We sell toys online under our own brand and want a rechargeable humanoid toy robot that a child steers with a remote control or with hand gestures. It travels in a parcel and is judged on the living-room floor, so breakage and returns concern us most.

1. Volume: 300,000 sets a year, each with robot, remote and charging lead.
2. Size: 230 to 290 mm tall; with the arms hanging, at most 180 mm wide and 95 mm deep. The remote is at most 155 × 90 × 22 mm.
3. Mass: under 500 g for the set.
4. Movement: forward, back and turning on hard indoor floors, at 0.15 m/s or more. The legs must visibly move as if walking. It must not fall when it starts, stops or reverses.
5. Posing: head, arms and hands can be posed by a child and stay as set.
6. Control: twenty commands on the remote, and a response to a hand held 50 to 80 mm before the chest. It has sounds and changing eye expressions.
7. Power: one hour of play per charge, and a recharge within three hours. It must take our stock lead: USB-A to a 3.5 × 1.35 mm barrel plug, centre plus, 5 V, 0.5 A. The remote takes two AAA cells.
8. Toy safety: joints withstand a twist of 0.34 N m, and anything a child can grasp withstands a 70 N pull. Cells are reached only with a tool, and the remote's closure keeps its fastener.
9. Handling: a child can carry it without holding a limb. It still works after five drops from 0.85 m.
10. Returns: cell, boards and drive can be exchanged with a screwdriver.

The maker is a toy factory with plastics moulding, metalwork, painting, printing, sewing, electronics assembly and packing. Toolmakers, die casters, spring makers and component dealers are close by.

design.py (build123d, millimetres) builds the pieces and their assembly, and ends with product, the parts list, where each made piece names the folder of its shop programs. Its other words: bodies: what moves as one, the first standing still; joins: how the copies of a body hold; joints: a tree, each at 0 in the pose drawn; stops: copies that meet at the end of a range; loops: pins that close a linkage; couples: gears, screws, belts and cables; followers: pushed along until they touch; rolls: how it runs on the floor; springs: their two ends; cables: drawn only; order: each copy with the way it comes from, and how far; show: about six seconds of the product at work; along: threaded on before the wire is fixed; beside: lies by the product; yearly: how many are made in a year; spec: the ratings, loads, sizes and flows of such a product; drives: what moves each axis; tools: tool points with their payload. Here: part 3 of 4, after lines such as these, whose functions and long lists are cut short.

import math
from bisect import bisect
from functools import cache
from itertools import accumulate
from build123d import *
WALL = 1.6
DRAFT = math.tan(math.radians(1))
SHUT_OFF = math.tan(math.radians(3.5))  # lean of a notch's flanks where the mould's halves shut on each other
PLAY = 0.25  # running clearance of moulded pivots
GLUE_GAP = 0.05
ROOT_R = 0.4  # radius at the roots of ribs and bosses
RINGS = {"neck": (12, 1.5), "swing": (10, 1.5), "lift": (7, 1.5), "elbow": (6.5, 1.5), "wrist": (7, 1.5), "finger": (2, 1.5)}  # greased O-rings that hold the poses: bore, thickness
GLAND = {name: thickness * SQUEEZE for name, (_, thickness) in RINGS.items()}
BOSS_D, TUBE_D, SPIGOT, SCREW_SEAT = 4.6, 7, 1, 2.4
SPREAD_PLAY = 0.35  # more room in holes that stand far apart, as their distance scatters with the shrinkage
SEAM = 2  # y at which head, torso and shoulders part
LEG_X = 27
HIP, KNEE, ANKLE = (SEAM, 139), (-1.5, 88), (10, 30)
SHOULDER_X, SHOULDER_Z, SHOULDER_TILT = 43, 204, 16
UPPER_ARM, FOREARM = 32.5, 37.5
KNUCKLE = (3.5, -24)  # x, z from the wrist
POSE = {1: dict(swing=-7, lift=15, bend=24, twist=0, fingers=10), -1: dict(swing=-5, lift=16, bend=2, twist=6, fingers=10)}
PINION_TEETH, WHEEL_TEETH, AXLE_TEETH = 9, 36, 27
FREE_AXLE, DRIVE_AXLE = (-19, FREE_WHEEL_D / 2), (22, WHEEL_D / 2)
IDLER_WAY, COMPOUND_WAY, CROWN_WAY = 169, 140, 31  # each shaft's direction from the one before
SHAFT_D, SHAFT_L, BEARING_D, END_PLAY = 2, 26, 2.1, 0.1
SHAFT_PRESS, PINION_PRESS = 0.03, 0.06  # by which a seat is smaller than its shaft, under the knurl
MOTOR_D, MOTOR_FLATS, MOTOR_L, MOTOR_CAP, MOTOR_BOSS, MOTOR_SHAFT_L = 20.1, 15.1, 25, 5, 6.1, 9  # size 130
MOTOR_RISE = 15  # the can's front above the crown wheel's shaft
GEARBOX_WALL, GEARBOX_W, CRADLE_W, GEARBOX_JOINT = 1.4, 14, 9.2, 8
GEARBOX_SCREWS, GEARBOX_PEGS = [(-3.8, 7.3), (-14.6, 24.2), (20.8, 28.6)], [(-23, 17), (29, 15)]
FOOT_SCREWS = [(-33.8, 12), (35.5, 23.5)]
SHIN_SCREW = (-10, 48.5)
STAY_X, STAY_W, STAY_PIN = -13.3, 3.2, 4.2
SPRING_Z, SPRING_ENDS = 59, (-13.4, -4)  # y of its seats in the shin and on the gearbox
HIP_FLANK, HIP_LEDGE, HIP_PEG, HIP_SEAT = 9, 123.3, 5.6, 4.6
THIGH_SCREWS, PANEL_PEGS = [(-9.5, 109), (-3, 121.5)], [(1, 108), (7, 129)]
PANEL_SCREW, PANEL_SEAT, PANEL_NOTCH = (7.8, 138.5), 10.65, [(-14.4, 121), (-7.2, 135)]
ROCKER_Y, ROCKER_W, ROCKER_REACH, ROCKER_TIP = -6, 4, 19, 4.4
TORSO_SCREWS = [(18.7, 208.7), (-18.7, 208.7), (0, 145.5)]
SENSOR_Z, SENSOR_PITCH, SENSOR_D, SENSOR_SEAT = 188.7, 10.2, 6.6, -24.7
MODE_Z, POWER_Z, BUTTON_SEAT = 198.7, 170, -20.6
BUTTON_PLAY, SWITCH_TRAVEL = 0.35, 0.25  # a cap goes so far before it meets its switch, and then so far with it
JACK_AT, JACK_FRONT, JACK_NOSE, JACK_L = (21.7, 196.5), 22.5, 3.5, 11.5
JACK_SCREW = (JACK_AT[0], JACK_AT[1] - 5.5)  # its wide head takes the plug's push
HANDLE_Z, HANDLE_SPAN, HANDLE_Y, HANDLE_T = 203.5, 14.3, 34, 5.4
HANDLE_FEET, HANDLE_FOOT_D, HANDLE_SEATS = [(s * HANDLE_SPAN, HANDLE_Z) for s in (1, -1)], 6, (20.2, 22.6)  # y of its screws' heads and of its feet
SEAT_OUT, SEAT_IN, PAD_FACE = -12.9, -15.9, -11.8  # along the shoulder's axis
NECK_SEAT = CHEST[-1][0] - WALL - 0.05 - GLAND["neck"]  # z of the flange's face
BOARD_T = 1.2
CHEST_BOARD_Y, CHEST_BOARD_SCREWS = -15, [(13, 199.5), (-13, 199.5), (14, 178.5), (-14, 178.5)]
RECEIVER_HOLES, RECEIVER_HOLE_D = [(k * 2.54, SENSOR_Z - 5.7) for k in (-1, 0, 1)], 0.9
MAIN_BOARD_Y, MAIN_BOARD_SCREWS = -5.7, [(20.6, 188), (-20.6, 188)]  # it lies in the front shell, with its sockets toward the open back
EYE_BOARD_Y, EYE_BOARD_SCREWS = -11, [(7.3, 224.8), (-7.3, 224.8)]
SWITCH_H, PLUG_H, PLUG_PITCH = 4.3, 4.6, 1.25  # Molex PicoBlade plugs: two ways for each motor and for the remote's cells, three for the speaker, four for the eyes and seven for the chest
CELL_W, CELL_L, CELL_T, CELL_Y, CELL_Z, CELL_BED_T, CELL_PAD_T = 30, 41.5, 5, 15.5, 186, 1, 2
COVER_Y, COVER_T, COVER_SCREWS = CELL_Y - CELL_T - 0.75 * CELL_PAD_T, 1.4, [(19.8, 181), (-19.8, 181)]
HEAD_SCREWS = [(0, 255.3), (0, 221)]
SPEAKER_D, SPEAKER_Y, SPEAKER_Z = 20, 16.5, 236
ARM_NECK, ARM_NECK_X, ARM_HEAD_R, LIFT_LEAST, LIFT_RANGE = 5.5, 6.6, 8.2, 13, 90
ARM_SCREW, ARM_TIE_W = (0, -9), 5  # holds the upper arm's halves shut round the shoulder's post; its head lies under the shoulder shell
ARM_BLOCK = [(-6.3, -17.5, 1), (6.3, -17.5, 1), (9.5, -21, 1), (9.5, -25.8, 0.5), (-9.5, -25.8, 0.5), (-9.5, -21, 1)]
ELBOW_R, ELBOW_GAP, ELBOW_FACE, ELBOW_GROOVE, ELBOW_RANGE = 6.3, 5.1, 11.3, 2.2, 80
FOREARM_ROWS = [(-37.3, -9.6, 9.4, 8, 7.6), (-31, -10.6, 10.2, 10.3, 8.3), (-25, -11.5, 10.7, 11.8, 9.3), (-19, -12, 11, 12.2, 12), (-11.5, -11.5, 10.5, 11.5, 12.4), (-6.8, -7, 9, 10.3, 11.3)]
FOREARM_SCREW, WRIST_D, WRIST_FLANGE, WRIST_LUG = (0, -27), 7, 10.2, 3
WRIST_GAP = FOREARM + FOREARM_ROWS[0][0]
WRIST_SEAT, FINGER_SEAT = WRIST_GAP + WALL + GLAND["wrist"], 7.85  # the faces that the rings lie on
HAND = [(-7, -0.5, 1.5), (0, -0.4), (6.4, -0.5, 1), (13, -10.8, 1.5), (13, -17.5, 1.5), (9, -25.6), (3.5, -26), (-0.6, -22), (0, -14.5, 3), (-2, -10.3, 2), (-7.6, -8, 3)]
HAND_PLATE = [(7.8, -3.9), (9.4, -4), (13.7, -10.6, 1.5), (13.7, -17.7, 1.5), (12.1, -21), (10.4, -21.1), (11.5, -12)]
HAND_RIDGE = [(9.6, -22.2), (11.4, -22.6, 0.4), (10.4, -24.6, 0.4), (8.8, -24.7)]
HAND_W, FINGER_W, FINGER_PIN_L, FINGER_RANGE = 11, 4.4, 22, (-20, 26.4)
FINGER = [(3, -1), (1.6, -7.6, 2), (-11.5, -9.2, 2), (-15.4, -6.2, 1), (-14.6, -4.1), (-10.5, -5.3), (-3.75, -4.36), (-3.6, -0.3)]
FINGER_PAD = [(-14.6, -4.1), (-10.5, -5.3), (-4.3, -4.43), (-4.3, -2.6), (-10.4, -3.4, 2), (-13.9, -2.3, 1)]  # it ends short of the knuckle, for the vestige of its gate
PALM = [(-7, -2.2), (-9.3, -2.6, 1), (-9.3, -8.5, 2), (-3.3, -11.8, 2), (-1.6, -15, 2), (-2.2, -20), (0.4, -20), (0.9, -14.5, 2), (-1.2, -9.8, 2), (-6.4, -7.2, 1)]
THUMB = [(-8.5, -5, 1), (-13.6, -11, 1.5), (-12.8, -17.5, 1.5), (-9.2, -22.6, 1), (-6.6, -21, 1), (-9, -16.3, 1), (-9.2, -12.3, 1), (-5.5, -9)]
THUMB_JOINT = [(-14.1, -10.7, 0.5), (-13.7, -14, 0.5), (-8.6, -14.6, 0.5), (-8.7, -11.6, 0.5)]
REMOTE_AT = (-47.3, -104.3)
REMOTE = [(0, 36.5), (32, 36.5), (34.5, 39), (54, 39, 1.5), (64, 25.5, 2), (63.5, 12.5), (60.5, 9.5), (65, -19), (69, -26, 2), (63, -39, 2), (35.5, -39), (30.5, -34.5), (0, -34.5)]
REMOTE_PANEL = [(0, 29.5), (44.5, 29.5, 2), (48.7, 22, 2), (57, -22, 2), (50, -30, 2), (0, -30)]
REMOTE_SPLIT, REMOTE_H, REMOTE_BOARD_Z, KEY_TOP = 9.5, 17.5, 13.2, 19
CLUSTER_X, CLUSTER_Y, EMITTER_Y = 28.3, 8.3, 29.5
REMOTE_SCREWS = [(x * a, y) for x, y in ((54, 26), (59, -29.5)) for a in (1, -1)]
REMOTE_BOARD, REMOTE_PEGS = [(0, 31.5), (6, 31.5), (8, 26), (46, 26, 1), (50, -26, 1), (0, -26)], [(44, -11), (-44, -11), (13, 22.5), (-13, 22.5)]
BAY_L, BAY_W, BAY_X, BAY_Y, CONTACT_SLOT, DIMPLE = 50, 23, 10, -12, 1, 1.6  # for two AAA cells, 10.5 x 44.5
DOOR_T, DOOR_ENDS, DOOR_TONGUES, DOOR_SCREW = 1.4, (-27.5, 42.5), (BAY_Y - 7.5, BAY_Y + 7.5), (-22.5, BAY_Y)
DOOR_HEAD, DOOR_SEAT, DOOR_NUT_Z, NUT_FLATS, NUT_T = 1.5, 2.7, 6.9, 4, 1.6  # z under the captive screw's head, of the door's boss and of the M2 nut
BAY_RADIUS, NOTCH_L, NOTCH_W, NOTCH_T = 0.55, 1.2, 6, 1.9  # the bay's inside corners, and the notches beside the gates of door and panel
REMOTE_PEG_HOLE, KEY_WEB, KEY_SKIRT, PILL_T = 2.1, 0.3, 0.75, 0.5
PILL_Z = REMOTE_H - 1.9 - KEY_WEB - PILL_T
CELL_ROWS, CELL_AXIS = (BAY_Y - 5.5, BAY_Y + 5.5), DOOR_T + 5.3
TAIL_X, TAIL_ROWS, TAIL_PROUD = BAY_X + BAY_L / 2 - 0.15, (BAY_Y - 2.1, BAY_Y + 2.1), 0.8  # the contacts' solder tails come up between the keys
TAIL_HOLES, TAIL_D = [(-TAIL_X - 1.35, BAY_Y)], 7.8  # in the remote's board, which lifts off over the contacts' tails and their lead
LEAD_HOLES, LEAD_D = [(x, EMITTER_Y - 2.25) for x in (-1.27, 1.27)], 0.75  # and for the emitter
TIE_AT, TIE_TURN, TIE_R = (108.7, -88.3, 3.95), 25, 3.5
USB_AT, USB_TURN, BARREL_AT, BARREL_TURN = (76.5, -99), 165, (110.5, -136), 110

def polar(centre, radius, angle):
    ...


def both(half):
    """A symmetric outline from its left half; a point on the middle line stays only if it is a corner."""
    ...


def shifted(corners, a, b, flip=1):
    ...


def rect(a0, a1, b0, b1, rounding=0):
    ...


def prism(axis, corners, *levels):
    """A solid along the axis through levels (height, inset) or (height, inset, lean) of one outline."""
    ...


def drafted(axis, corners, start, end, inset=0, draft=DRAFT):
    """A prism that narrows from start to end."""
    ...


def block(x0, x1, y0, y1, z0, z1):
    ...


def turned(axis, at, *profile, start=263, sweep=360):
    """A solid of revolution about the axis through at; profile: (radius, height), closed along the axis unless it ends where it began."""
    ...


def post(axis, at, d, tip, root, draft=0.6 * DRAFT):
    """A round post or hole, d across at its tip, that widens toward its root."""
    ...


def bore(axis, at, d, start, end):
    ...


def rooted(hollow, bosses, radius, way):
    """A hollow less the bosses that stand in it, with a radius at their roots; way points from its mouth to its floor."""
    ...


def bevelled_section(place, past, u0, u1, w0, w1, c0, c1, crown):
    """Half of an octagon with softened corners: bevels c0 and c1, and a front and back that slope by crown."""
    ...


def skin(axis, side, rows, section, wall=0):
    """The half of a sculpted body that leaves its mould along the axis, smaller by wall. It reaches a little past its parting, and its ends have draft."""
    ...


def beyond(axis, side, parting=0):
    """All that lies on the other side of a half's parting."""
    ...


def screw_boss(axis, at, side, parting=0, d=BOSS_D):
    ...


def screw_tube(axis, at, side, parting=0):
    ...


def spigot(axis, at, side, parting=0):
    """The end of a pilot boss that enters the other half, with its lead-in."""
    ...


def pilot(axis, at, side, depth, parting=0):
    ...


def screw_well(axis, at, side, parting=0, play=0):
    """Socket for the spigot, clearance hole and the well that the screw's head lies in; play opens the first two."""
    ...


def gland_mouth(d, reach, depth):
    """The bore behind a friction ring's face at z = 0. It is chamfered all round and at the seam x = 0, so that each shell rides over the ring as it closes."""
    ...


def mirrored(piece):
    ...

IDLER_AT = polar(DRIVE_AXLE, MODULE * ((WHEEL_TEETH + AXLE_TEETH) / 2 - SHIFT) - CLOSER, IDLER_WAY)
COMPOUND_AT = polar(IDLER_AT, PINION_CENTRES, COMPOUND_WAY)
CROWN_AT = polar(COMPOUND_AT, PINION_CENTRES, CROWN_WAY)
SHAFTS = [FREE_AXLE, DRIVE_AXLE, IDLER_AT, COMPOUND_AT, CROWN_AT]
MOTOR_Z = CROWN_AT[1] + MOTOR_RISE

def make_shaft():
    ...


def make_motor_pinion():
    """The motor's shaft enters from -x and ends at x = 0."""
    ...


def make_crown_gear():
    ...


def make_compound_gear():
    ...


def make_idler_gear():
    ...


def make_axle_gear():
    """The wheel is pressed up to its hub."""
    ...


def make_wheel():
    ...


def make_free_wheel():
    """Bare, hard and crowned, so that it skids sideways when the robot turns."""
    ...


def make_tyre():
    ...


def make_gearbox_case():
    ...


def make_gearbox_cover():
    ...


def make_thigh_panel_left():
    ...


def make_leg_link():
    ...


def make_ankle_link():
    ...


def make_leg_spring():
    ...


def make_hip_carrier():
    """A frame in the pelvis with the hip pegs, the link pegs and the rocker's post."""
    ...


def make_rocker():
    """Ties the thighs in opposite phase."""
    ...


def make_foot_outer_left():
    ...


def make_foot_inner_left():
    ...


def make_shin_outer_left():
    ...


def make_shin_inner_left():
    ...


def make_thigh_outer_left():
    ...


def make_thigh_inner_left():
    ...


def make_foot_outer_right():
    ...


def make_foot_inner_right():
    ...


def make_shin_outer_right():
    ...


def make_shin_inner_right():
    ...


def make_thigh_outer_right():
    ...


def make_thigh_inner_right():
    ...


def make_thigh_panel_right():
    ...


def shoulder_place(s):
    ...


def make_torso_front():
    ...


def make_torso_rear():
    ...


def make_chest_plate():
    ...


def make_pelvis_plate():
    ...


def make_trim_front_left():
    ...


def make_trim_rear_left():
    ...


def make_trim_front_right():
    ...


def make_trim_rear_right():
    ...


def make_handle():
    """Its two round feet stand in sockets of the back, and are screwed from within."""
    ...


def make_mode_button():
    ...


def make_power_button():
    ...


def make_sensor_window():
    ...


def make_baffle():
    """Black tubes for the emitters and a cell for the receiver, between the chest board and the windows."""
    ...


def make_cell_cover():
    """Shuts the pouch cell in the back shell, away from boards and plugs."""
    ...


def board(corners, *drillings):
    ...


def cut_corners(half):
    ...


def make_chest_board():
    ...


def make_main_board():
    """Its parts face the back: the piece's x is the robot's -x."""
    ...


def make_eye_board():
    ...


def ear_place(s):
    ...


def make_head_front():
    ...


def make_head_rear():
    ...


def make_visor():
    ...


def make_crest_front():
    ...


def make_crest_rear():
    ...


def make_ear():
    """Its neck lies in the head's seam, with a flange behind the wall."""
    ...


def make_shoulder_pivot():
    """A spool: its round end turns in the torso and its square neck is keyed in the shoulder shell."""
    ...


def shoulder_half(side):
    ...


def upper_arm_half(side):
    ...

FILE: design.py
def upper_arm_beds(way):
    """Where the mould's parting leaves the seam: round the eye, and up to the elbow's cheek."""
    eye = TUBE_D / 2 + 2 * PLAY
    cheek = drafted("x", rect(-14, 14, ARM_BLOCK[3][1] + 0.2, -UPPER_ARM - ELBOW_R - 4), way * (ELBOW_GAP + 0.05), -way, draft=-SHUT_OFF)
    return [cheek.cut(bore("x", (0, -UPPER_ARM), TUBE_D - 1, -9, 9)), drafted("x", rect(-9, 9, -eye, eye), way * eye, -way, draft=-SHUT_OFF)]


def forearm_body(side, wall=0):
    rows = [(*r[:3], *[r[3 if side > 0 else 4]] * 2, 3.6 - wall / 2, 3.6 - wall / 2, 0.1) for r in FOREARM_ROWS]
    r, top = ELBOW_R - wall, UPPER_ARM + ARM_BLOCK[3][1] - wall
    face = side * (ELBOW_GAP - 0.15 - wall)
    barrel = turned("x", (0, 0), (r + 0.05, -side * (1.3 + wall)), (r - 0.05, face))
    web = drafted("x", [(-r + 0.8, -11), (-r + 0.8, -1), (0.5, top - 1.2), (r - 2, top), (r + 0.3, top), (r + 0.3, -11)], -side * (1.3 + wall), face)  # its square corner stops the straight arm
    return skin("x", side, rows, bevelled_section, wall).fuse(barrel, web)


@cache
def forearm_half(side):
    end = FOREARM_ROWS[0][0]
    bosses = [(screw_boss if side > 0 else screw_tube)("x", FOREARM_SCREW, side), post("x", (0, 0), 2 * ELBOW_R - 0.8, -2 * side, 6 * side)]
    if side < 0:  # stops of the wrist
        bosses += [drafted("x", rect(s * (WRIST_FLANGE / 2 + 0.3), s * 12, end, end + 6.3), -12, -WRIST_LUG / 2, -0.1, DRAFT / 2) for s in (1, -1)]
    with BuildPart() as half:
        add(forearm_body(side))
        add(forearm_body(side, WALL).cut(*bosses), mode=Mode.SUBTRACT)
        add([beyond("x", side), post("x", (0, 0), TUBE_D + PLAY - 0.05, side * 6, -side)], mode=Mode.SUBTRACT)
        add(Pos(0, 0, end + WALL) * Rot(180, 0, 0) * gland_mouth(WRIST_D + PLAY, WRIST_FLANGE / 2, WALL + 1), mode=Mode.SUBTRACT)
        if side > 0:
            add(spigot("x", FOREARM_SCREW, side))
            add([prism("x", both([(0, z), (4.5, z + 3.6), (4.5, z + 1.4), (0, z - 2.2)]), (11.2, -0.3), (12.6, 0.4)) for z in (-18, -22.5)])  # raised chevrons
            add(post("x", (0, 0), TUBE_D - 0.1 + 2 * GLAND["elbow"], ELBOW_GROOVE, -1), mode=Mode.SUBTRACT)  # the friction ring's groove
        add(pilot("x", FOREARM_SCREW, side, 9) if side > 0 else screw_well("x", FOREARM_SCREW, side), mode=Mode.SUBTRACT)
    return half.part


def hand_body(wall=0):
    w, lean = HAND_W - wall, 1.2 * DRAFT
    profile = HAND if not wall else [(-12, -0.25), *HAND[2:5], (6.6, -30.5), (-12, -30.5)]
    plan = [(-13, -w), (11 - wall, -w + 24 * lean), (14 - wall, 2.6 - w), (14 - wall, w - 2.6), (11 - wall, w - 24 * lean), (-13, w)]
    sides = prism("y", profile, *(((-12, wall + 0.02), (12, wall + 0.02)) if wall else ((-11.2, 1.3), (-9.4, 0), (9.4, 0), (11.2, 1.3))))
    return sides & prism("z", plan, (-32, 0), (2, 0))


@cache
def make_hand_left():
    r, flange, top = WRIST_D / 2, WRIST_FLANGE / 2, WRIST_SEAT
    with BuildPart() as hand:
        add(hand_body())
        add([prism("y", corners, (-w, 0.6), (0.8 - w, 0), (w - 0.8, 0), (w, 0.6)) for corners, w in ((HAND_PLATE, 8.2), (HAND_RIDGE, 8.6))])
        add([turned("y", KNUCKLE, (3.9, s * (HAND_W - 2)), (3.6, s * (HAND_W + 0.6)), (2.2, s * (HAND_W + 1.3))) for s in (1, -1)])
        add(turned("z", (0, 0), (flange, -1), (flange, WRIST_GAP - 0.1), (r, WRIST_GAP - 0.05), (r, top), (flange, top + 0.05), (flange, top + 3), (1, top + 3.1)))
        add(block(r, flange + 1.8, -WRIST_LUG / 2, WRIST_LUG / 2, top + 0.15, top + 2.95))  # lug that limits the turn
        add(hand_body(WALL), mode=Mode.SUBTRACT)
        add(drafted("x", rect(-1.1, 1.1, -0.3, top + 4), -6, 1.6), mode=Mode.SUBTRACT)  # the peg is cored out
        add([prism("x", rect(y - 0.5, y + 0.5, -12.5, -5.5, 0.4), (4.6, 0, -0.635), (6.6, -0.5, -0.635)).moved(Pos(1.7, 0, 0)) for y in (-4.6, 0, 4.6)], mode=Mode.SUBTRACT)  # three flutes
        add(knuckle_core(), mode=Mode.SUBTRACT)
    return hand.part


def make_hand_right():
    return mirrored(make_hand_left())


def knuckle_core(s=1):
    """The seat of the finger pin, which is pressed in from behind."""
    return bore("y", (s * KNUCKLE[0], KNUCKLE[1]), SHAFT_D - SHAFT_PRESS / 2, -FINGER_PIN_L / 2 - 0.1, 35)


def finger_block(profile, edge):
    """Four fingers side by side, parted by their bevels."""
    return [prism("y", profile, (y - FINGER_W / 2 - 0.01, edge), (y - FINGER_W / 2 + edge, 0), (y + FINGER_W / 2 - edge, 0), (y + FINGER_W / 2 + 0.01, edge)) for y in (FINGER_W * (k - 1.5) for k in range(4))]


def make_fingers():
    w = 2 * FINGER_W
    with BuildPart() as fingers:
        add(finger_block(FINGER, 0.8))
        add(prism("y", [(-3.55, -0.3), (-3.7, -5.5), (0, -5.5), (0, -0.3)], (-w - 0.1, 0), (w + 0.1, 0)))  # fills the grooves under the barrel
        add(drafted("z", rect(-20, 10, -w, w), 1, -12), mode=Mode.INTERSECT)
        add(turned("y", (0, 0), (1.2, -w - 0.15), (3, -w - 0.05), (3.5, 0.4 - w), (3.5, w - 0.4), (3, w + 0.05), (1.2, w + 0.15)))
        add(finger_cores(), mode=Mode.SUBTRACT)
    return fingers.part


def finger_cores():
    """The hole for the pin from both ends, with the friction ring's pocket in one."""
    r = BEARING_D / 2
    return [turned("y", (0, 0), (r - 0.03, 0), (r + 0.05, FINGER_SEAT), (2.65, FINGER_SEAT), (2.9, 35)), post("y", (0, 0), BEARING_D - 0.06, 0, -35)]


def make_finger_pad():
    with BuildPart() as pad:
        add(finger_block(FINGER_PAD, 0.35))
    return pad.part


@cache
def make_palm_left():
    w = HAND_W - WALL - 0.35
    with BuildPart() as palm:
        add(prism("y", PALM, (-w, 0), (w, 0.17)))
        add(prism("y", THUMB, (-w - 0.5, 0.6), (-w + 0.3, 0), (-w + 4.6, 0.08), (-w + 5.6, 0.9)))
        add(prism("y", THUMB_JOINT, (-w - 0.9, 0.6), (-w + 0.1, 0), (-w + 4.9, 0.08), (-w + 5.9, 0.7)))
    return palm.part


def make_palm_right():
    return mirrored(make_palm_left())


def make_shoulder_front_left():
    return shoulder_half(-1)


def make_shoulder_rear_left():
    return shoulder_half(1)


def make_upper_arm_outer_left():
    return upper_arm_half(1)


def make_upper_arm_inner_left():
    return upper_arm_half(-1)


def make_forearm_outer_left():
    return forearm_half(1)


def make_forearm_inner_left():
    return forearm_half(-1)


def make_shoulder_front_right():
    return mirrored(shoulder_half(-1))


def make_shoulder_rear_right():
    return mirrored(shoulder_half(1))


def make_upper_arm_outer_right():
    return mirrored(upper_arm_half(1))


def make_upper_arm_inner_right():
    return mirrored(upper_arm_half(-1))


def make_forearm_outer_right():
    return mirrored(forearm_half(1))


def make_forearm_inner_right():
    return mirrored(forearm_half(-1))


# ---------------------------------------------------------------- remote control

def remote_keys():
    """The outlines of the twenty keys."""
    wedge = [(-11, 12.3), (-8.5, 14.8), (8.5, 14.8), (11, 12.3), (5, 7.2), (-5, 7.2)]
    flank = [(7.7, -4.8), (7.7, 4.8), (12.5, 10), (16, 5), (16, -5), (12.5, -10)]
    cluster = [rect(-5.4, 5.4, -4.9, 4.9), wedge, [(x, -y) for x, y in wedge], flank, shifted(flank, 0, 0, -1)]
    keys = [shifted(key, s * CLUSTER_X, CLUSTER_Y) for key in cluster for s in (1, -1)]
    keys += [both([(0, 19), (6.5, 19), (9.5, 13.5), (7.5, 10.3), (0, 10.3)]), both([(0, 8), (8.3, 8), (8.3, 2.5), (0, -2.3)]), both([(0, -7.3), (6.5, -7.3), (9, -11), (6.5, -14.7), (0, -14.7)])]
    keys += [shifted(rect(-6.7, 6.7, -3, 3), x, y) for x, y in [(24.6, -11.8), (-24.6, -11.8), *((16.5 * k, -20.6) for k in range(-2, 3))]]
    return [[(*p[:2], 0.7) for p in key] for key in keys]


def key_centres():
    return [tuple(round(sum(p[i] for p in key) / len(key), 1) for i in (0, 1)) for key in remote_keys()]


def emitter_notch():
    return bore("y", (0, REMOTE_SPLIT), 5.2, EMITTER_Y + 2, EMITTER_Y + 10)


def make_remote_top():
    split, top, front = REMOTE_SPLIT, REMOTE_H, REMOTE_PANEL[-1][1]
    plain = both([p[:2] for p in REMOTE])
    with BuildPart() as case:
        add(prism("z", both(REMOTE), (split, 0), (top - 4.5, 0.1), (top - 1.8, 1), (top, 3.4)))
        add(prism("z", plain, (split - 1, WALL), (top - 4.9, WALL + 0.1), (top - 2.8, WALL + 0.8), (top - WALL, 4)), mode=Mode.SUBTRACT)
        add(prism("z", both(REMOTE_PANEL), (top - 3, -1.5), (top - 1, -1.6)))  # ledge for the panel
        add([prism("z", both(REMOTE_PANEL), (top - 1.9, -GLUE_GAP), (top - 0.5, -0.1), (top + 0.1, -0.8)), prism("z", both(REMOTE_PANEL), (top - 4, 1.6), (top - 1, 1.5)), emitter_notch()], mode=Mode.SUBTRACT)
        add(block(-NOTCH_W / 2, NOTCH_W / 2, front - GLUE_GAP, front + 3, top - 4, top - 1), mode=Mode.SUBTRACT)  # the ledge is open under the panel's gate
        add([post("z", at, BOSS_D, split, top - 1) for at in REMOTE_SCREWS] + [spigot("z", at, 1, split) for at in REMOTE_SCREWS])
        add([pilot("z", at, 1, top - split - 1.3, split) for at in REMOTE_SCREWS], mode=Mode.SUBTRACT)
        add([turned("z", (s * (51 + 2.4 * k), 33.5 - 3.2 * k), (0.5, top - 0.5), (1.1, top + 0.1)) for s in (1, -1) for k in range(3)], mode=Mode.SUBTRACT)  # dimples
    return case.part


def bay_outline(grow=0):
    return rect(BAY_X - BAY_L / 2 - grow, BAY_X + BAY_L / 2 + grow, BAY_Y - BAY_W / 2 - grow, BAY_Y + BAY_W / 2 + grow, 0.8 + grow)


def door_outline():
    return rect(*DOOR_ENDS, BAY_Y - BAY_W / 2 - 1.5, BAY_Y + BAY_W / 2 + 1.5, 2)


def hexagon(at, flats):
    return [polar(at, flats / math.sqrt(3), 60 * k) for k in range(6)]


def contact_ribs():
    """Ribs in the bay that leave a slot for each edge of the contacts."""
    rib = lambda s, near, far, y0, y1: drafted("z", rect(BAY_X + s * (BAY_L / 2 - near), BAY_X + s * (BAY_L / 2 - far), BAY_Y + y0, BAY_Y + y1), REMOTE_BOARD_Z - 0.8, DOOR_T + 1, draft=0.6 * DRAFT)
    ribs = [rib(s, CONTACT_SLOT, CONTACT_SLOT + 1.2, t * (BAY_W / 2 - 2.3), t * (BAY_W / 2 + 0.7)) for s in (1, -1) for t in (1, -1)]
    return [*ribs, rib(1, CONTACT_SLOT, CONTACT_SLOT + 1.2, -1.8, 1.8), rib(1, -0.7, CONTACT_SLOT + 0.6, -0.6, 0.6)]


def make_remote_back():
    """The back with the cells' bay."""
    split, roof, bay_end = REMOTE_SPLIT, REMOTE_BOARD_Z, BAY_X + BAY_L / 2
    inside = prism("z", both([(*p[:2], 1.2) for p in REMOTE]), (WALL, 5.2), (5.8, 2.2), (7, WALL + 0.08), (split + 1, WALL))
    inside = rooted(inside.fillet(1.5, inside.edges().group_by(Axis.Z)[0]), [post("z", at, TUBE_D, split, 1.2) for at in REMOTE_SCREWS], ROOT_R, (0, 0, -1))
    peg, peg_top = (REMOTE_PEG_HOLE - SPREAD_PLAY) / 2, roof + BOARD_T + 0.9
    bay, hollow = drafted("z", bay_outline(1.5), 1, roof), drafted("z", bay_outline(0.2), 1, roof - 1.1)
    bay, hollow = (box.fillet(r, box.edges().group_by(Axis.Z)[-1]) for box, r in ((bay, 2 * BAY_RADIUS), (hollow, BAY_RADIUS)))
    notch = rect(DOOR_ENDS[0] - NOTCH_L, DOOR_ENDS[0], BAY_Y - NOTCH_W / 2, BAY_Y + NOTCH_W / 2, 0.4)  # for a fingernail, and for the vestige of the door's gate
    with BuildPart() as case:
        add(prism("z", both(REMOTE), (0, 4.4), (5, 0.8), (6.5, 0.08), (split, 0)))
        add(inside, mode=Mode.SUBTRACT)
        add([drafted("z", door_outline(), 1, DOOR_T + WALL, -1.4), bay])
        fillet([edge for edge in case.edges().filter_by_position(Axis.Z, DOOR_T + WALL, DOOR_T + WALL) if bay.distance_to(edge @ 0.5) < 0.01], BAY_RADIUS)
        add(drafted("z", notch, 1.2, NOTCH_T + WALL, -1.3))
        add([post("z", at, 4, roof, 1) for at in REMOTE_PEGS])
        add([post("z", DOOR_SCREW, 10.4, DOOR_SEAT + 1.4, 2), post("z", DOOR_SCREW, 7.4, DOOR_NUT_Z + NUT_T + 0.6, 2), *(turned("z", at, (peg, roof - 1), (peg, peg_top - 0.3), (peg - 0.3, peg_top)) for at in REMOTE_PEGS)])
        add([drafted("z", door_outline(), -0.1, DOOR_T, -0.15), drafted("z", notch, -0.1, NOTCH_T), hollow, emitter_notch()], mode=Mode.SUBTRACT)
        add(contact_ribs())
        add([drafted("z", rect(bay_end + 2.2, DOOR_ENDS[1] + 2.6, y - 2.8, y + 2.8), 4, WALL) for y in DOOR_TONGUES], mode=Mode.SUBTRACT)  # the door's tongues hook in here
        add([block(bay_end + 2.25, DOOR_ENDS[1] + 0.1, y - 2.75, y + 2.75, 1, 2) for y in DOOR_TONGUES], mode=Mode.SUBTRACT)
        add(turned("z", DOOR_SCREW, (3.95, 1), (3.9, DOOR_SEAT), (2.35, DOOR_SEAT), (2.3, DOOR_NUT_Z - WALL), (1.15, DOOR_NUT_Z - WALL), (1.15, DOOR_NUT_Z + 1)), mode=Mode.SUBTRACT)  # room for the door's boss and the washer
        add(prism("z", hexagon(DOOR_SCREW, NUT_FLATS - 0.08), (DOOR_NUT_Z, 0), (DOOR_NUT_Z + NUT_T, 0), (DOOR_NUT_Z + NUT_T + 0.7, -0.3)), mode=Mode.SUBTRACT)
        add([screw_well("z", at, -1, split, SPREAD_PLAY) for at in REMOTE_SCREWS], mode=Mode.SUBTRACT)
        add([block(bay_end - CONTACT_SLOT, bay_end, y - 1.2, y + 1.2, roof - 1.8, roof + 1) for y in TAIL_ROWS], mode=Mode.SUBTRACT)  # the contacts' tails pass here
    return case.part


def make_battery_door():
    """Two tongues hook it in at one end, and a captive screw shuts the other."""
    end, under = DOOR_ENDS[1], WALL + 0.1
    tongue = [(end - 2, 1), (end - 0.05, 1), (end - 0.05, under), (end + 2, under), (end + 1.9, under + 0.9), (end + 1.4, under + 1.2), (end - 1.9, under + 1.2)]
    with BuildPart() as door:
        add(drafted("z", door_outline(), DOOR_T, 0))
        add([post("z", DOOR_SCREW, 7.4, DOOR_SEAT, 1), *(prism("y", tongue, (y - 2.5, 0), (y + 2.5, 0)) for y in DOOR_TONGUES)])
        add(turned("z", DOOR_SCREW, (2.25, 0), (2.2, DOOR_HEAD), (1.1, DOOR_HEAD), (1.1, DOOR_SEAT)), mode=Mode.SUBTRACT)
    return door.part


def make_remote_panel():
    low = REMOTE_H - 1.9
    with BuildPart() as panel:
        add(drafted("z", both(REMOTE_PANEL), low, low + 1.4))
        add([drafted("z", key, low + 1.5, low - 0.1, -0.3) for key in remote_keys()] + [bore("z", (0, 24), 1.2, low - 1, low + 2)], mode=Mode.SUBTRACT)
    return panel.part


def make_keymat():
    low = REMOTE_BOARD_Z + BOARD_T
    with BuildPart() as mat:
        add(drafted("z", rect(-46, 46, -26, 25.5, 5), low, REMOTE_H - 1.9))
        add([prism("z", key, (low + 0.5, 0), (KEY_TOP - 0.5, 0.08), (KEY_TOP, 0.5)) for key in remote_keys()])
        add([prism("z", [p[:2] for p in key], (low - 0.1, -KEY_SKIRT - 0.05), (PILL_Z + PILL_T, -KEY_SKIRT)) for key in remote_keys()], mode=Mode.SUBTRACT)  # each key hangs in a thin web, with its pill clear of the board
        add([bore("z", at, REMOTE_PEG_HOLE, low - 1, low + 2) for at in REMOTE_PEGS] + [bore("z", (0, 24), 1.6, low - 1, low + 2)], mode=Mode.SUBTRACT)
        add(drafted("z", rect(TAIL_X - 1.8, TAIL_X + 4, TAIL_ROWS[0] - 1.7, TAIL_ROWS[1] + 1.7, 1), low - 1, low + 2), mode=Mode.SUBTRACT)  # room for the contacts' solder joints and their lead
    return mat.part


def make_remote_board():
    """Its parts face down: the piece's z is the remote's -z."""
    return board(cut_corners(REMOTE_BOARD), (REMOTE_PEG_HOLE, REMOTE_PEGS), (TAIL_D, TAIL_HOLES), (LEAD_D, LEAD_HOLES))


# ---------------------------------------------------------------- bought parts

def tapping_screw(length, d=2.3):
    with BuildPart() as screw:
        add(turned("z", (0, 0), (0.25, -length), (d / 2, 1.84 - length), (d / 2, 0), (2.2, 0), (2.2, 1.1), (1.45, 1.9)))
        add([block(-w, w, -1.5 + w, 1.5 - w, 0.9, 2) for w in (0.25, 1.25)], mode=Mode.SUBTRACT)
    return screw.part


def make_long_screw():
    return tapping_screw(8)


def make_short_screw():
    return tapping_screw(6)


def make_sunk_screw():
    with BuildPart() as screw:
        add(turned("z", (0, 0), (0.25, -7), (1.15, -5.2), (1.15, -1.2), (2.25, -0.1)))
        add([block(-w, w, -1.4 + w, 1.4 - w, -0.9, 1) for w in (0.2, 1.2)], mode=Mode.SUBTRACT)
    return screw.part


def make_captive_screw():
    """M2 x 8, with its shank waisted for the retaining washer."""
    with BuildPart() as screw:
        add(turned("z", (0, 0), (0.8, -8), (1, -7.8), (1, -5), (0.75, -5), (0.75, 0), (1.9, 0), (1.9, 0.8), (1.3, 1.3)))
        add([block(-w, w, -1.3 + w, 1.3 - w, 0.5, 2) for w in (0.2, 1.1)], mode=Mode.SUBTRACT)
    return screw.part


def make_retaining_washer():
    with BuildPart() as washer:
        Cylinder(2, 0.5, align=(Align.CENTER, Align.CENTER, Align.MIN))
        Hole(0.75, 1)
    return washer.part


def make_door_nut():
    with BuildPart() as nut:
        add(prism("z", hexagon((0, 0), NUT_FLATS), (0, 0), (NUT_T, 0)))
        Hole(1, 2 * NUT_T)
    return nut.part


def make_finger_pin():
    with BuildPart() as dowel:
        Cylinder(SHAFT_D / 2, FINGER_PIN_L, align=(Align.CENTER, Align.CENTER, Align.MIN))
        chamfer(dowel.edges().filter_by(GeomType.CIRCLE), 0.15)
    return dowel.part


def make_flanged_screw():
    with BuildPart() as screw:
        add(tapping_screw(8))
        Cylinder(3.5, 0.6, align=(Align.CENTER, Align.CENTER, Align.MIN))
    return screw.part


def friction_ring(inside, thickness):
    with BuildPart() as ring:
        Torus((inside + thickness) / 2, thickness / 2)
    return ring.part


def make_neck_ring():
    return friction_ring(*RINGS["neck"])


def make_swing_ring():
    return friction_ring(*RINGS["swing"])


def make_lift_ring():
    return friction_ring(*RINGS["lift"])


def make_elbow_ring():
    return friction_ring(*RINGS["elbow"])


def make_wrist_ring():
    return friction_ring(*RINGS["wrist"])


def make_finger_ring():
    return friction_ring(*RINGS["finger"])


def make_motor():
    """The shaft points to +z and the flats face x."""
    with BuildPart() as motor:
        for less, top, length in ((0, 0, MOTOR_L - MOTOR_CAP), (1, MOTOR_CAP - MOTOR_L, MOTOR_CAP)):
            with BuildSketch(Plane.XY.offset(top)):
                Circle((MOTOR_D - less) / 2)
                Rectangle(MOTOR_FLATS - less, MOTOR_D + 1, mode=Mode.INTERSECT)
            extrude(amount=-length)
        add([bore("z", (0, 0), MOTOR_BOSS, 0, 1.6), bore("z", (0, 0), MOTOR_BOSS, -MOTOR_L - 1.5, -MOTOR_L)])
        add([block(-1, 1, y - 0.2, y + 0.2, -MOTOR_L - 3, -MOTOR_L) for y in (-6.6, 6.6)])  # terminals
        add(bore("z", (0, 0), SHAFT_D + 0.04, -2.6, 2), mode=Mode.SUBTRACT)
    return motor.part


def make_motor_shaft():
    with BuildPart() as shaft:
        add(turned("z", (0, 0), (SHAFT_D / 2, -2.5), (SHAFT_D / 2, MOTOR_SHAFT_L - 0.2), (SHAFT_D / 2 - 0.2, MOTOR_SHAFT_L)))
    return shaft.part


def make_motor_capacitor():
    with BuildPart() as capacitor:
        add(bore("z", (0, 0), 4, -MOTOR_L - 4.2, -MOTOR_L - 2.2))
        add(block(-0.25, 0.25, -6.4, 6.4, -MOTOR_L - 2.8, -MOTOR_L - 2.3))
    return capacitor.part


def make_switch():
    with BuildPart() as body:
        add(block(-3, 3, -3, 3, 0, 3.5))
        add([block(s * 3, s * 4.5, y - 0.35, y + 0.35, 0, 0.3) for s in (1, -1) for y in (-2.25, 2.25)])
        add(bore("z", (0, 0), 3.6, 2.7 - SWITCH_TRAVEL, 4), mode=Mode.SUBTRACT)
    return body.part


def make_switch_plunger():
    with BuildPart() as plunger:
        add(turned("z", (0, 0), (1.75, 2.7), (1.75, SWITCH_H - 0.15), (1.6, SWITCH_H)))
    return plunger.part


def make_cell():
    with BuildPart() as cell:
        Box(CELL_W, CELL_T, CELL_L)
        fillet(cell.edges().filter_by(Axis.Z), 1.2)
    return cell.part


def make_cell_bed():
    """Sticks to the shell's ribs; its bare side carries the cell."""
    with BuildPart() as bed:
        Box(24, CELL_BED_T, 32)
    return bed.part


def make_cell_pad():
    """Sticks to the cover, not to the cell, and gives as the cell swells."""
    with BuildPart() as pad:
        Box(28, CELL_PAD_T, 38)
    return pad.part


def make_receiver():
    """Minicast case on bent legs, with its lens in the cup of the middle window."""
    front, low = SENSOR_SEAT + 1.1, RECEIVER_HOLES[0][1] - SENSOR_Z
    with BuildPart() as receiver:
        add(prism("y", both([(0, 2.8), (1.7, 2.8), (2.5, 2), (2.5, -4.15), (0, -4.15)]), (front, 0), (front + 2.8, 0)))
        add(turned("y", (0, 0), (2, front + 0.1), *(polar((0, front), 2, -20 * k) for k in range(5))))
        add([prism("x", [(front + 1.5, -4), (front + 1.5, low - 0.2), (CHEST_BOARD_Y + BOARD_T + 0.8, low - 0.2), (CHEST_BOARD_Y + BOARD_T + 0.8, low + 0.2), (front + 1.9, low + 0.2), (front + 1.9, -4)],
                   (x - 0.25, 0), (x + 0.25, 0)) for x, _ in RECEIVER_HOLES])
        add(block(-2.8, 2.8, front + 1.5, front + 1.9, -4.3, -3.9))
    return receiver.part


def make_speaker():
    r = SPEAKER_D / 2
    with BuildPart() as speaker:
        add(turned("z", (0, 0), (3.6, -0.9), (r - 1.6, -0.4), (r - 1.6, 0), (r, 0), (r, -1), (r - 1.9, -1), (7.7, -2.5), (5, -2.5), (5, -3.6), (4.6, -4)))
    return speaker.part


def make_socket():
    """Takes the 3.5 x 1.35 barrel plug, which enters from +y."""
    with BuildPart() as socket:
        add([block(-3.2, 3.2, -JACK_L, -JACK_NOSE, -3.25, 3.25), bore("y", (0, 0), 5, -JACK_NOSE, 0)])
        add(turned("y", (0, 0), (0.65, 0), (1.85, 0), (1.85, -9.5), (0.65, -9.5), (0.65, 0)), mode=Mode.SUBTRACT)
        add([block(x - 0.8, x + 0.8, -JACK_L - 1.5, -JACK_L, -0.15, 0.15) for x in (-1.8, 1.8)])
    return socket.part

def make_aaa_cell():
    with BuildPart() as cell:
        add(turned("z", (0, 0), (4.75, 0), (5.15, 0.5), (5.15, 42.6), (4.75, 43.1), (1.85, 43.1), (1.85, 44.3)))
    return cell.part


def contact(studs, half_width, tail=None):
    """A battery contact: a plate on the bay's end wall at x = 0, with a dimple (+1) or a leaf spring (-1) toward -x at each y, a barb at each edge, and a solder tail at y = tail."""
    reach, bite = BAY_L - 44.3 - DIMPLE + 0.2, CONTACT_SLOT + 0.2  # the free leaf stands 2 further out, which takes up the shortest cell
    leaf = [(0, -5.1), (-1, -5.1), (-reach, -0.6), (-reach, 1.2), (1.3 - reach, 3), (1.55 - reach, 2.85), (0.3 - reach, 1.1), (0.3 - reach, -0.5), (-0.85, -4.8), (0, -4.8)]
    barb = [(-0.3, 4), (-bite, 1), (0.3 - bite, 0.9), (-0.05, 3.8)]
    with BuildPart() as plate:
        add(block(-0.3, 0, -half_width, half_width, -5.1, 4.8))
        add([turned("x", (y, 0), (2.6, -0.2), (1.6, -DIMPLE)) if pole > 0 else prism("y", leaf, (y - 2, 0), (y + 2, 0)) for y, pole in studs])
        add([turned("x", (y, 0), (2.5, 0.1), (1.45, 0.3 - DIMPLE)) for y, pole in studs if pole > 0], mode=Mode.SUBTRACT)
        add([prism("y", barb, (s * (half_width - 0.9), 0), (s * (half_width - 0.1), 0)) for s in (1, -1)])
        if tail:
            add(block(-0.3, 0, tail - 0.9, tail + 0.9, 4, REMOTE_BOARD_Z + BOARD_T + TAIL_PROUD - CELL_AXIS))
    return plate.part


def make_plus_contact():
    return contact([(0, 1)], 4.8, TAIL_ROWS[0] - CELL_ROWS[0])


def make_minus_contact():
    return contact([(0, -1)], 4.8, TAIL_ROWS[1] - CELL_ROWS[1])


def make_bridge_contact():
    return contact([(-5.5, 1), (5.5, -1)], BAY_W / 2 - 1)


def make_key_pill():
    with BuildPart() as pill:
        Cylinder(2, PILL_T, align=(Align.CENTER, Align.CENTER, Align.MIN))
    return pill.part


def make_emitter():
    with BuildPart() as led:
        add(turned("z", (0, 0), (2.9, 0), (2.9, 1), (2.5, 1), *(polar((0, 6.1), 2.5, 20 * k) for k in range(5))))
        add([block(x - 0.25, x + 0.25, -0.25, 0.25, -2.5, 0) for x in (-1.27, 1.27)] + [block(x - 0.25, x + 0.25, REMOTE_SPLIT - REMOTE_BOARD_Z - BOARD_T, 0, -2.5, -2) for x in (-1.27, 1.27)])
    return led.part


def make_usb_shell():
    """USB-A: 12 x 4.5."""
    with BuildPart() as shell:
        add(block(-6, 6, 0, 12, -2.25, 2.25))
        add([block(-5.7, 5.7, 3, 12, 0, 1.95), *(block(x - 1.2, x + 1.2, 4.8, 7, 1, 3) for x in (-2.8, 2.8))], mode=Mode.SUBTRACT)
    return shell.part


def make_usb_grip():
    with BuildPart() as grip:
        add(prism("z", both([(0, 0), (8, 0, 1), (8, -17, 2), (4.5, -25, 2), (0, -25)]), (-4, 1), (-3, 0), (3, 0), (4, 1)))
        add([drafted("z", rect(-4.5, 4.5, -15, -3, 1), s * 4.1, s * 3.6, draft=0.5) for s in (1, -1)], mode=Mode.SUBTRACT)  # sunk panels
        add([block(s * 1.5, s * 3.3, -20, -18.5, 3, 5) for s in (1, -1)], mode=Mode.SUBTRACT)
        add(turned("y", (0, 0), (3, -24), (3, -27), (2.4, -27.3), (2.4, -28), (2.8, -28.3), (2.6, -30), (2.1, -30.3), (2.1, -31), (2.4, -31.3), (2, -33)))
    return grip.part


def make_barrel():
    """3.5 x 1.35, centre plus."""
    with BuildPart() as barrel:
        add(turned("y", (0, 0), (1.75, 0), (1.75, 9.7), (1.5, 10), (0.68, 10), (0.68, 2)))
    return barrel.part


def make_barrel_grip():
    with BuildPart() as grip:
        add(turned("y", (0, 0), (3, 0), (4, -1.5), (4, -10), (3, -11.5)))
        add(turned("x", (-6.5, 0), (3.8, 0), (3.4, 9), (2.6, 9.5), (2.8, 11), (2.2, 11.5), (2.4, 13), (1.8, 16)))
    return grip.part


def make_twist_tie():
    """Two turns round the hank, and the twisted ends."""
    with BuildPart() as tie:
        add([Rot(90, 0, 0) * Pos(0, 0, y) * Solid.make_torus(TIE_R, 0.45) for y in (-0.4, 0.4)])
        add(turned("x", (0, 0), (0.7, 0.1 - TIE_R), (0.7, -TIE_R - 3), (0.4, -TIE_R - 4.5)))
    return tie.part


# ---------------------------------------------------------------- where the pieces stand

SIDES = {1: "left", -1: "right"}
FACING = {"+x": Rot(0, 90, 0), "-x": Rot(0, -90, 0), "+y": Rot(-90, 0, 0), "-y": Rot(90, 0, 0), "-z": Rot(180, 0, 0)}  # turns a piece's z that way
LEG = {s: Pos(s * LEG_X, 0, 0) for s in SIDES}
SHOULDER = {s: shoulder_place(s) * Rot(-POSE[s]["swing"], 0, 0) for s in SIDES}
UPPER = {s: SHOULDER[s] * Rot(0, -s * (POSE[s]["lift"] - SHOULDER_TILT), 0) for s in SIDES}
FORE = {s: UPPER[s] * Pos(0, 0, -UPPER_ARM) * Rot(-POSE[s]["bend"], 0, 0) for s in SIDES}
WRIST = {s: FORE[s] * Pos(0, 0, -FOREARM) * Rot(0, 0, s * POSE[s]["twist"]) for s in SIDES}
HAND_AT = {s: WRIST[s] * Rot(0, 0, 90 - 90 * s) for s in SIDES}
FINGERS_AT = {s: HAND_AT[s] * Pos(KNUCKLE[0], 0, KNUCKLE[1]) * Rot(0, -POSE[s]["fingers"], 0) for s in SIDES}
PIVOT_AT = {s: SHOULDER[s] * Rot(0, 0, 90 - 90 * s) * Rot(90 - 45 * s, 0, 0) for s in SIDES}
MOTOR_AT = {s: LEG[s] * Pos(0, CROWN_AT[0], MOTOR_Z) * FACING["-z"] for s in SIDES}
HANDSET = Pos(*REMOTE_AT, 0)
USB, BARREL = Pos(*USB_AT, 4) * Rot(0, 0, USB_TURN), Pos(*BARREL_AT, 4) * Rot(0, 0, BARREL_TURN)


def meshing(phase, count, way, other):
    """The angle at which a gear's teeth stand in the gaps of the one before."""
    return way + 180 + 180 / other - (phase - way) * count / other


IDLER_PHASE = meshing(0, AXLE_TEETH, IDLER_WAY, WHEEL_TEETH)
COMPOUND_PHASE = meshing(IDLER_PHASE, WHEEL_TEETH, COMPOUND_WAY, PINION_TEETH)
CROWN_PHASE = meshing(COMPOUND_PHASE, WHEEL_TEETH, CROWN_WAY, PINION_TEETH)
PINION_PHASE = 90 - 180 / PINION_TEETH + (CROWN_PHASE - 90) * WHEEL_TEETH / PINION_TEETH


def on_leg(s, at, x=0):
    return LEG[s] * Pos(x, *at)


def across(s):
    return FACING["+x" if s > 0 else "-x"]


def on_seam(at, y, way="+y"):
    return Pos(at[0], y, at[1]) * FACING[way]


if __name__ == "__main__":
    long_screw, short_screw, shaft, wheel, tyre, free_wheel, spring = make_long_screw(), make_short_screw(), make_shaft(), make_wheel(), make_tyre(), make_free_wheel(), make_leg_spring()
    gearbox_case, gearbox_cover, motor, motor_shaft, capacitor, pinion = make_gearbox_case(), make_gearbox_cover(), make_motor(), make_motor_shaft(), make_motor_capacitor(), make_motor_pinion()
    crown_gear, compound_gear, idler_gear, axle_gear = make_crown_gear(), make_compound_gear(), make_idler_gear(), make_axle_gear()
    leg_link, ankle_link, flanged_screw, pivot = make_leg_link(), make_ankle_link(), make_flanged_screw(), make_shoulder_pivot()
    swing_ring, lift_ring, elbow_ring, wrist_ring, finger_ring = make_swing_ring(), make_lift_ring(), make_elbow_ring(), make_wrist_ring(), make_finger_ring()
    fingers, finger_pad, pin, ear, window = make_fingers(), make_finger_pad(), make_finger_pin(), make_ear(), make_sensor_window()
    switch, plunger, aaa_cell, sunk_screw, pill = make_switch(), make_switch_plunger(), make_aaa_cell(), make_sunk_screw(), make_key_pill()
    assembly = Compound(children=[
        Pos() * make_torso_front(),  # Torso front-1
        Pos() * make_torso_rear(),  # Torso rear-1
        Pos() * make_chest_plate(),  # Chest plate-1
        Pos() * make_pelvis_plate(),  # Pelvis plate-1
        Pos() * make_trim_front_left(),  # Trim front left-1
        Pos() * make_trim_front_right(),  # Trim front right-1
        Pos() * make_trim_rear_left(),  # Trim rear left-1
        Pos() * make_trim_rear_right(),  # Trim rear right-1
        Pos(0, 0, HANDLE_Z) * make_handle(),  # Handle-1
        *[on_seam(at, HANDLE_SEATS[0], "-y") * long_screw for at in HANDLE_FEET],  # Handle screw
        Pos(0, 0, MODE_Z) * make_mode_button(),  # Mode button-1
        Pos(0, 0, POWER_Z) * make_power_button(),  # Power button-1
        *[on_seam((k * SENSOR_PITCH, SENSOR_Z), SENSOR_SEAT, "-y") * window for k in (-1, 0, 1)],  # Sensor window
        Pos(0, 0, SENSOR_Z) * make_baffle(),  # Baffle-1
        on_seam((0, 0), CHEST_BOARD_Y + BOARD_T, "-y") * make_chest_board(),  # Chest board-1
        Pos(0, 0, SENSOR_Z) * make_receiver(),  # Receiver-1
        *[on_seam((0, z), CHEST_BOARD_Y, "-y") * switch for z in (MODE_Z, POWER_Z)],  # Switch
        *[on_seam((0, z), CHEST_BOARD_Y, "-y") * plunger for z in (MODE_Z, POWER_Z)],  # Switch plunger
        *[on_seam(at, CHEST_BOARD_Y + BOARD_T) * short_screw for at in CHEST_BOARD_SCREWS],  # Chest board screw
        on_seam((0, 0), MAIN_BOARD_Y) * Rot(0, 0, 180) * make_main_board(),  # Main board-1
        *[on_seam(at, MAIN_BOARD_Y + BOARD_T) * short_screw for at in MAIN_BOARD_SCREWS],  # Main board screw
        Pos(0, CELL_Y - CELL_T / 2, CELL_Z) * make_cell(),  # Cell-1
        Pos(0, CELL_Y + CELL_BED_T / 2, CELL_Z - 1.5) * make_cell_bed(),  # Cell bed-1
        Pos(0, CELL_Y - CELL_T - CELL_PAD_T / 2, CELL_Z) * make_cell_pad(),  # Cell pad-1
        Pos() * make_cell_cover(),  # Cell cover-1
        *[on_seam(at, COVER_Y - COVER_T, "-y") * short_screw for at in COVER_SCREWS],  # Cell cover screw
        Pos(JACK_AT[0], JACK_FRONT, JACK_AT[1]) * make_socket(),  # Charging socket-1
        on_seam(JACK_SCREW, JACK_FRONT - JACK_L, "-y") * flanged_screw,  # Socket screw-1
        *[on_seam(at, SEAM + SCREW_SEAT) * long_screw for at in TORSO_SCREWS],  # Torso screw
        Pos() * make_hip_carrier(),  # Hip carrier-1
        Pos(0, ROCKER_Y, HIP[1]) * make_rocker(),  # Rocker-1

        Pos() * make_head_front(),  # Head front-1
        Pos() * make_head_rear(),  # Head rear-1
        Pos() * make_visor(),  # Visor-1
        Pos(0, SEAM, NECK_SEAT + GLAND["neck"] / 2) * make_neck_ring(),  # Neck ring-1
        Pos() * make_crest_front(),  # Crest front-1
        Pos() * make_crest_rear(),  # Crest rear-1
        *[ear_place(s) * ear for s in SIDES],  # Ear
        on_seam((0, 0), EYE_BOARD_Y + BOARD_T, "-y") * make_eye_board(),  # Eye board-1
        *[on_seam(at, EYE_BOARD_Y + BOARD_T) * short_screw for at in EYE_BOARD_SCREWS],  # Eye board screw
        on_seam((0, SPEAKER_Z), SPEAKER_Y) * make_speaker(),  # Speaker-1
        *[on_seam(at, SEAM + SCREW_SEAT) * long_screw for at in HEAD_SCREWS],  # Head screw

        *[PIVOT_AT[s] * pivot for s in SIDES],  # Shoulder pivot
        *[PIVOT_AT[s] * Pos(SEAT_OUT + 0.07 - GLAND["swing"] / 2, 0, 0) * FACING["+x"] * swing_ring for s in SIDES],  # Swing ring
        SHOULDER[1] * make_shoulder_front_left(),  # Shoulder front left-1
        SHOULDER[1] * make_shoulder_rear_left(),  # Shoulder rear left-1
        SHOULDER[-1] * make_shoulder_front_right(),  # Shoulder front right-1
        SHOULDER[-1] * make_shoulder_rear_right(),  # Shoulder rear right-1
        *[SHOULDER[s] * on_seam((0, 0), -ARM_NECK - 0.62) * lift_ring for s in SIDES],  # Lift ring
        *[SHOULDER[s] * on_seam((0, 0), SCREW_SEAT) * long_screw for s in SIDES],  # Shoulder screw
        UPPER[1] * make_upper_arm_outer_left(),  # Upper arm outer left-1
        UPPER[1] * make_upper_arm_inner_left(),  # Upper arm inner left-1
        UPPER[-1] * make_upper_arm_outer_right(),  # Upper arm outer right-1
        UPPER[-1] * make_upper_arm_inner_right(),  # Upper arm inner right-1
        *[UPPER[s] * Pos(-s * SCREW_SEAT, 0, -UPPER_ARM) * across(-s) * long_screw for s in SIDES],  # Elbow screw
        *[UPPER[s] * Pos(-s * SCREW_SEAT, *ARM_SCREW) * across(-s) * short_screw for s in SIDES],  # Upper arm screw
        FORE[1] * make_forearm_outer_left(),  # Forearm outer left-1
        FORE[1] * make_forearm_inner_left(),  # Forearm inner left-1
        FORE[-1] * make_forearm_outer_right(),  # Forearm outer right-1
        FORE[-1] * make_forearm_inner_right(),  # Forearm inner right-1
        *[FORE[s] * Pos(-s * SCREW_SEAT, *FOREARM_SCREW) * across(-s) * long_screw for s in SIDES],  # Forearm screw
        *[FORE[s] * Pos(s * ELBOW_GROOVE / 2, 0, 0) * across(s) * elbow_ring for s in SIDES],  # Elbow ring
        WRIST[1] * make_hand_left(),  # Hand left-1
        WRIST[-1] * make_hand_right(),  # Hand right-1
        *[WRIST[s] * Pos(0, 0, WRIST_SEAT - GLAND["wrist"] / 2) * wrist_ring for s in SIDES],  # Wrist ring
        WRIST[1] * make_palm_left(),  # Palm left-1
        WRIST[-1] * make_palm_right(),  # Palm right-1
        *[FINGERS_AT[s] * fingers for s in SIDES],  # Fingers
        *[FINGERS_AT[s] * finger_pad for s in SIDES],  # Finger pad
        *[FINGERS_AT[s] * on_seam((0, 0), FINGER_SEAT + GLAND["finger"] / 2) * finger_ring for s in SIDES],  # Finger ring
        *[FINGERS_AT[s] * Pos(0, -FINGER_PIN_L / 2, 0) * FACING["+y"] * pin for s in SIDES],  # Finger pin

        LEG[1] * make_thigh_outer_left(),  # Thigh outer left-1
        LEG[1] * make_thigh_inner_left(),  # Thigh inner left-1
        LEG[1] * make_thigh_panel_left(),  # Thigh panel left-1
        LEG[-1] * make_thigh_outer_right(),  # Thigh outer right-1
        LEG[-1] * make_thigh_inner_right(),  # Thigh inner right-1
        LEG[-1] * make_thigh_panel_right(),  # Thigh panel right-1
        *[on_leg(s, at, s * SCREW_SEAT) * across(s) * long_screw for s in SIDES for at in THIGH_SCREWS],  # Thigh screw
        *[on_leg(s, HIP, s * (HIP_SEAT + 0.2)) * across(s) * flanged_screw for s in SIDES],  # Hip screw
        *[on_leg(s, PANEL_SCREW, s * PANEL_SEAT) * across(s) * sunk_screw for s in SIDES],  # Panel screw
        *[LEG[s] * leg_link for s in SIDES],  # Leg link
        *[LEG[s] * Pos(s * STAY_X, 0, 0) * ankle_link for s in SIDES],  # Ankle link
        LEG[1] * make_shin_outer_left(),  # Shin outer left-1
        LEG[1] * make_shin_inner_left(),  # Shin inner left-1
        LEG[-1] * make_shin_outer_right(),  # Shin outer right-1
        LEG[-1] * make_shin_inner_right(),  # Shin inner right-1
        *[on_leg(s, at, -s * SCREW_SEAT) * across(-s) * long_screw for s in SIDES for at in (KNEE, SHIN_SCREW)],  # Shin screw
        LEG[1] * make_foot_outer_left(),  # Foot outer left-1
        LEG[1] * make_foot_inner_left(),  # Foot inner left-1
        LEG[-1] * make_foot_outer_right(),  # Foot outer right-1
        LEG[-1] * make_foot_inner_right(),  # Foot inner right-1
        *[on_leg(s, at, -s * SCREW_SEAT) * across(-s) * long_screw for s in SIDES for at in FOOT_SCREWS],  # Foot screw

        *[LEG[s] * gearbox_case for s in SIDES],  # Gearbox case
        *[LEG[s] * gearbox_cover for s in SIDES],  # Gearbox cover
        *[on_leg(s, at, GEARBOX_JOINT + SCREW_SEAT) * across(1) * short_screw for s in SIDES for at in GEARBOX_SCREWS],  # Gearbox screw
        *[MOTOR_AT[s] * motor for s in SIDES],  # Motor
        *[MOTOR_AT[s] * motor_shaft for s in SIDES],  # Motor shaft
        *[MOTOR_AT[s] * capacitor for s in SIDES],  # Motor capacitor
        *[on_leg(s, CROWN_AT) * Pos(0, 0, MOTOR_RISE - MOTOR_SHAFT_L) * Rot(0, 0, PINION_PHASE) * FACING["+x"] * pinion for s in SIDES],  # Motor pinion
        *[on_leg(s, CROWN_AT) * Rot(CROWN_PHASE, 0, 0) * crown_gear for s in SIDES],  # Crown gear
        *[on_leg(s, COMPOUND_AT) * Rot(COMPOUND_PHASE, 0, 0) * compound_gear for s in SIDES],  # Compound gear
        *[on_leg(s, IDLER_AT) * Rot(IDLER_PHASE, 0, 0) * idler_gear for s in SIDES],  # Idler gear
        *[on_leg(s, DRIVE_AXLE) * axle_gear for s in SIDES],  # Axle gear
        *[on_leg(s, at) * across(1) * shaft for s in SIDES for at in SHAFTS],  # Shaft
        *[on_leg(s, DRIVE_AXLE) * wheel for s in SIDES],  # Wheel
        *[on_leg(s, DRIVE_AXLE) * tyre for s in SIDES],  # Tyre
        *[on_leg(s, FREE_AXLE) * free_wheel for s in SIDES],  # Free wheel
        *[on_leg(s, (SPRING_ENDS[0], SPRING_Z)) * FACING["+y"] * spring for s in SIDES],  # Leg spring

        HANDSET * make_remote_top(),  # Remote top-1
        HANDSET * make_remote_back(),  # Remote back-1
        HANDSET * make_remote_panel(),  # Remote panel-1
        HANDSET * make_keymat(),  # Keymat-1
        *[HANDSET * Pos(*at, PILL_Z) * pill for at in key_centres()],  # Key pill
        HANDSET * Pos(0, 0, REMOTE_BOARD_Z + BOARD_T) * Rot(0, 180, 0) * make_remote_board(),  # Remote board-1
        HANDSET * Pos(0, EMITTER_Y, REMOTE_SPLIT) * FACING["+y"] * make_emitter(),  # Remote emitter-1
        HANDSET * make_battery_door(),  # Battery door-1
        HANDSET * Pos(*DOOR_SCREW, DOOR_HEAD) * FACING["-z"] * make_captive_screw(),  # Door screw-1
        HANDSET * Pos(*DOOR_SCREW, DOOR_SEAT + 0.05) * make_retaining_washer(),  # Door washer-1
        HANDSET * Pos(*DOOR_SCREW, DOOR_NUT_Z) * make_door_nut(),  # Door nut-1
        *[HANDSET * Pos(*at, REMOTE_SPLIT - SCREW_SEAT) * FACING["-z"] * long_screw for at in REMOTE_SCREWS],  # Remote screw
        HANDSET * Pos(BAY_X + BAY_L / 2, CELL_ROWS[0], CELL_AXIS) * make_plus_contact(),  # Plus contact-1
        HANDSET * Pos(BAY_X + BAY_L / 2, CELL_ROWS[1], CELL_AXIS) * make_minus_contact(),  # Minus contact-1
        HANDSET * Pos(BAY_X - BAY_L / 2, BAY_Y, CELL_AXIS) * Rot(0, 0, 180) * make_bridge_contact(),  # Bridge contact-1
        *[HANDSET * Pos(BAY_X + s * (BAY_L / 2 - DIMPLE - 44.3), y, CELL_AXIS) * across(s) * aaa_cell for s, y in zip(SIDES, CELL_ROWS)],  # AAA cell
        USB * make_usb_grip(),  # USB grip-1
        USB * make_usb_shell(),  # USB shell-1
        BARREL * make_barrel_grip(),  # Barrel grip-1
        BARREL * make_barrel(),  # Barrel-1
        Pos(*TIE_AT) * Rot(0, 0, TIE_TURN) * make_twist_tie(),  # Twist tie-1
    ])


# ---------------------------------------------------------------- the product

def spot(place, x=0, y=0, z=0):
    return [round(v, 3) for v in (place * Pos(x, y, z)).position]


def way(place, x, y, z):
    return [round(v, 5) for v in (place * Pos(x, y, z)).position - place.position]


def copies(name, count, first=1):
    return [f"{name}-{first + k}" for k in range(count)]


def share(name, s, count=1):
    """One side's copies of a piece that both sides have: the left side has the first half."""
    return copies(name, count, 1 + count * (s < 0))


def own(name, s):
    return share(name, s)[0]


def handed(name, s):
    return f"{name} {SIDES[s]}-1"


def put(names, direction=None, travel=30):
    return {"put": [names] if isinstance(names, str) else names, **({"from": direction, "travel": travel} if direction else {})}


def group(name, *steps):
    return {"group": name, "steps": list(steps)}
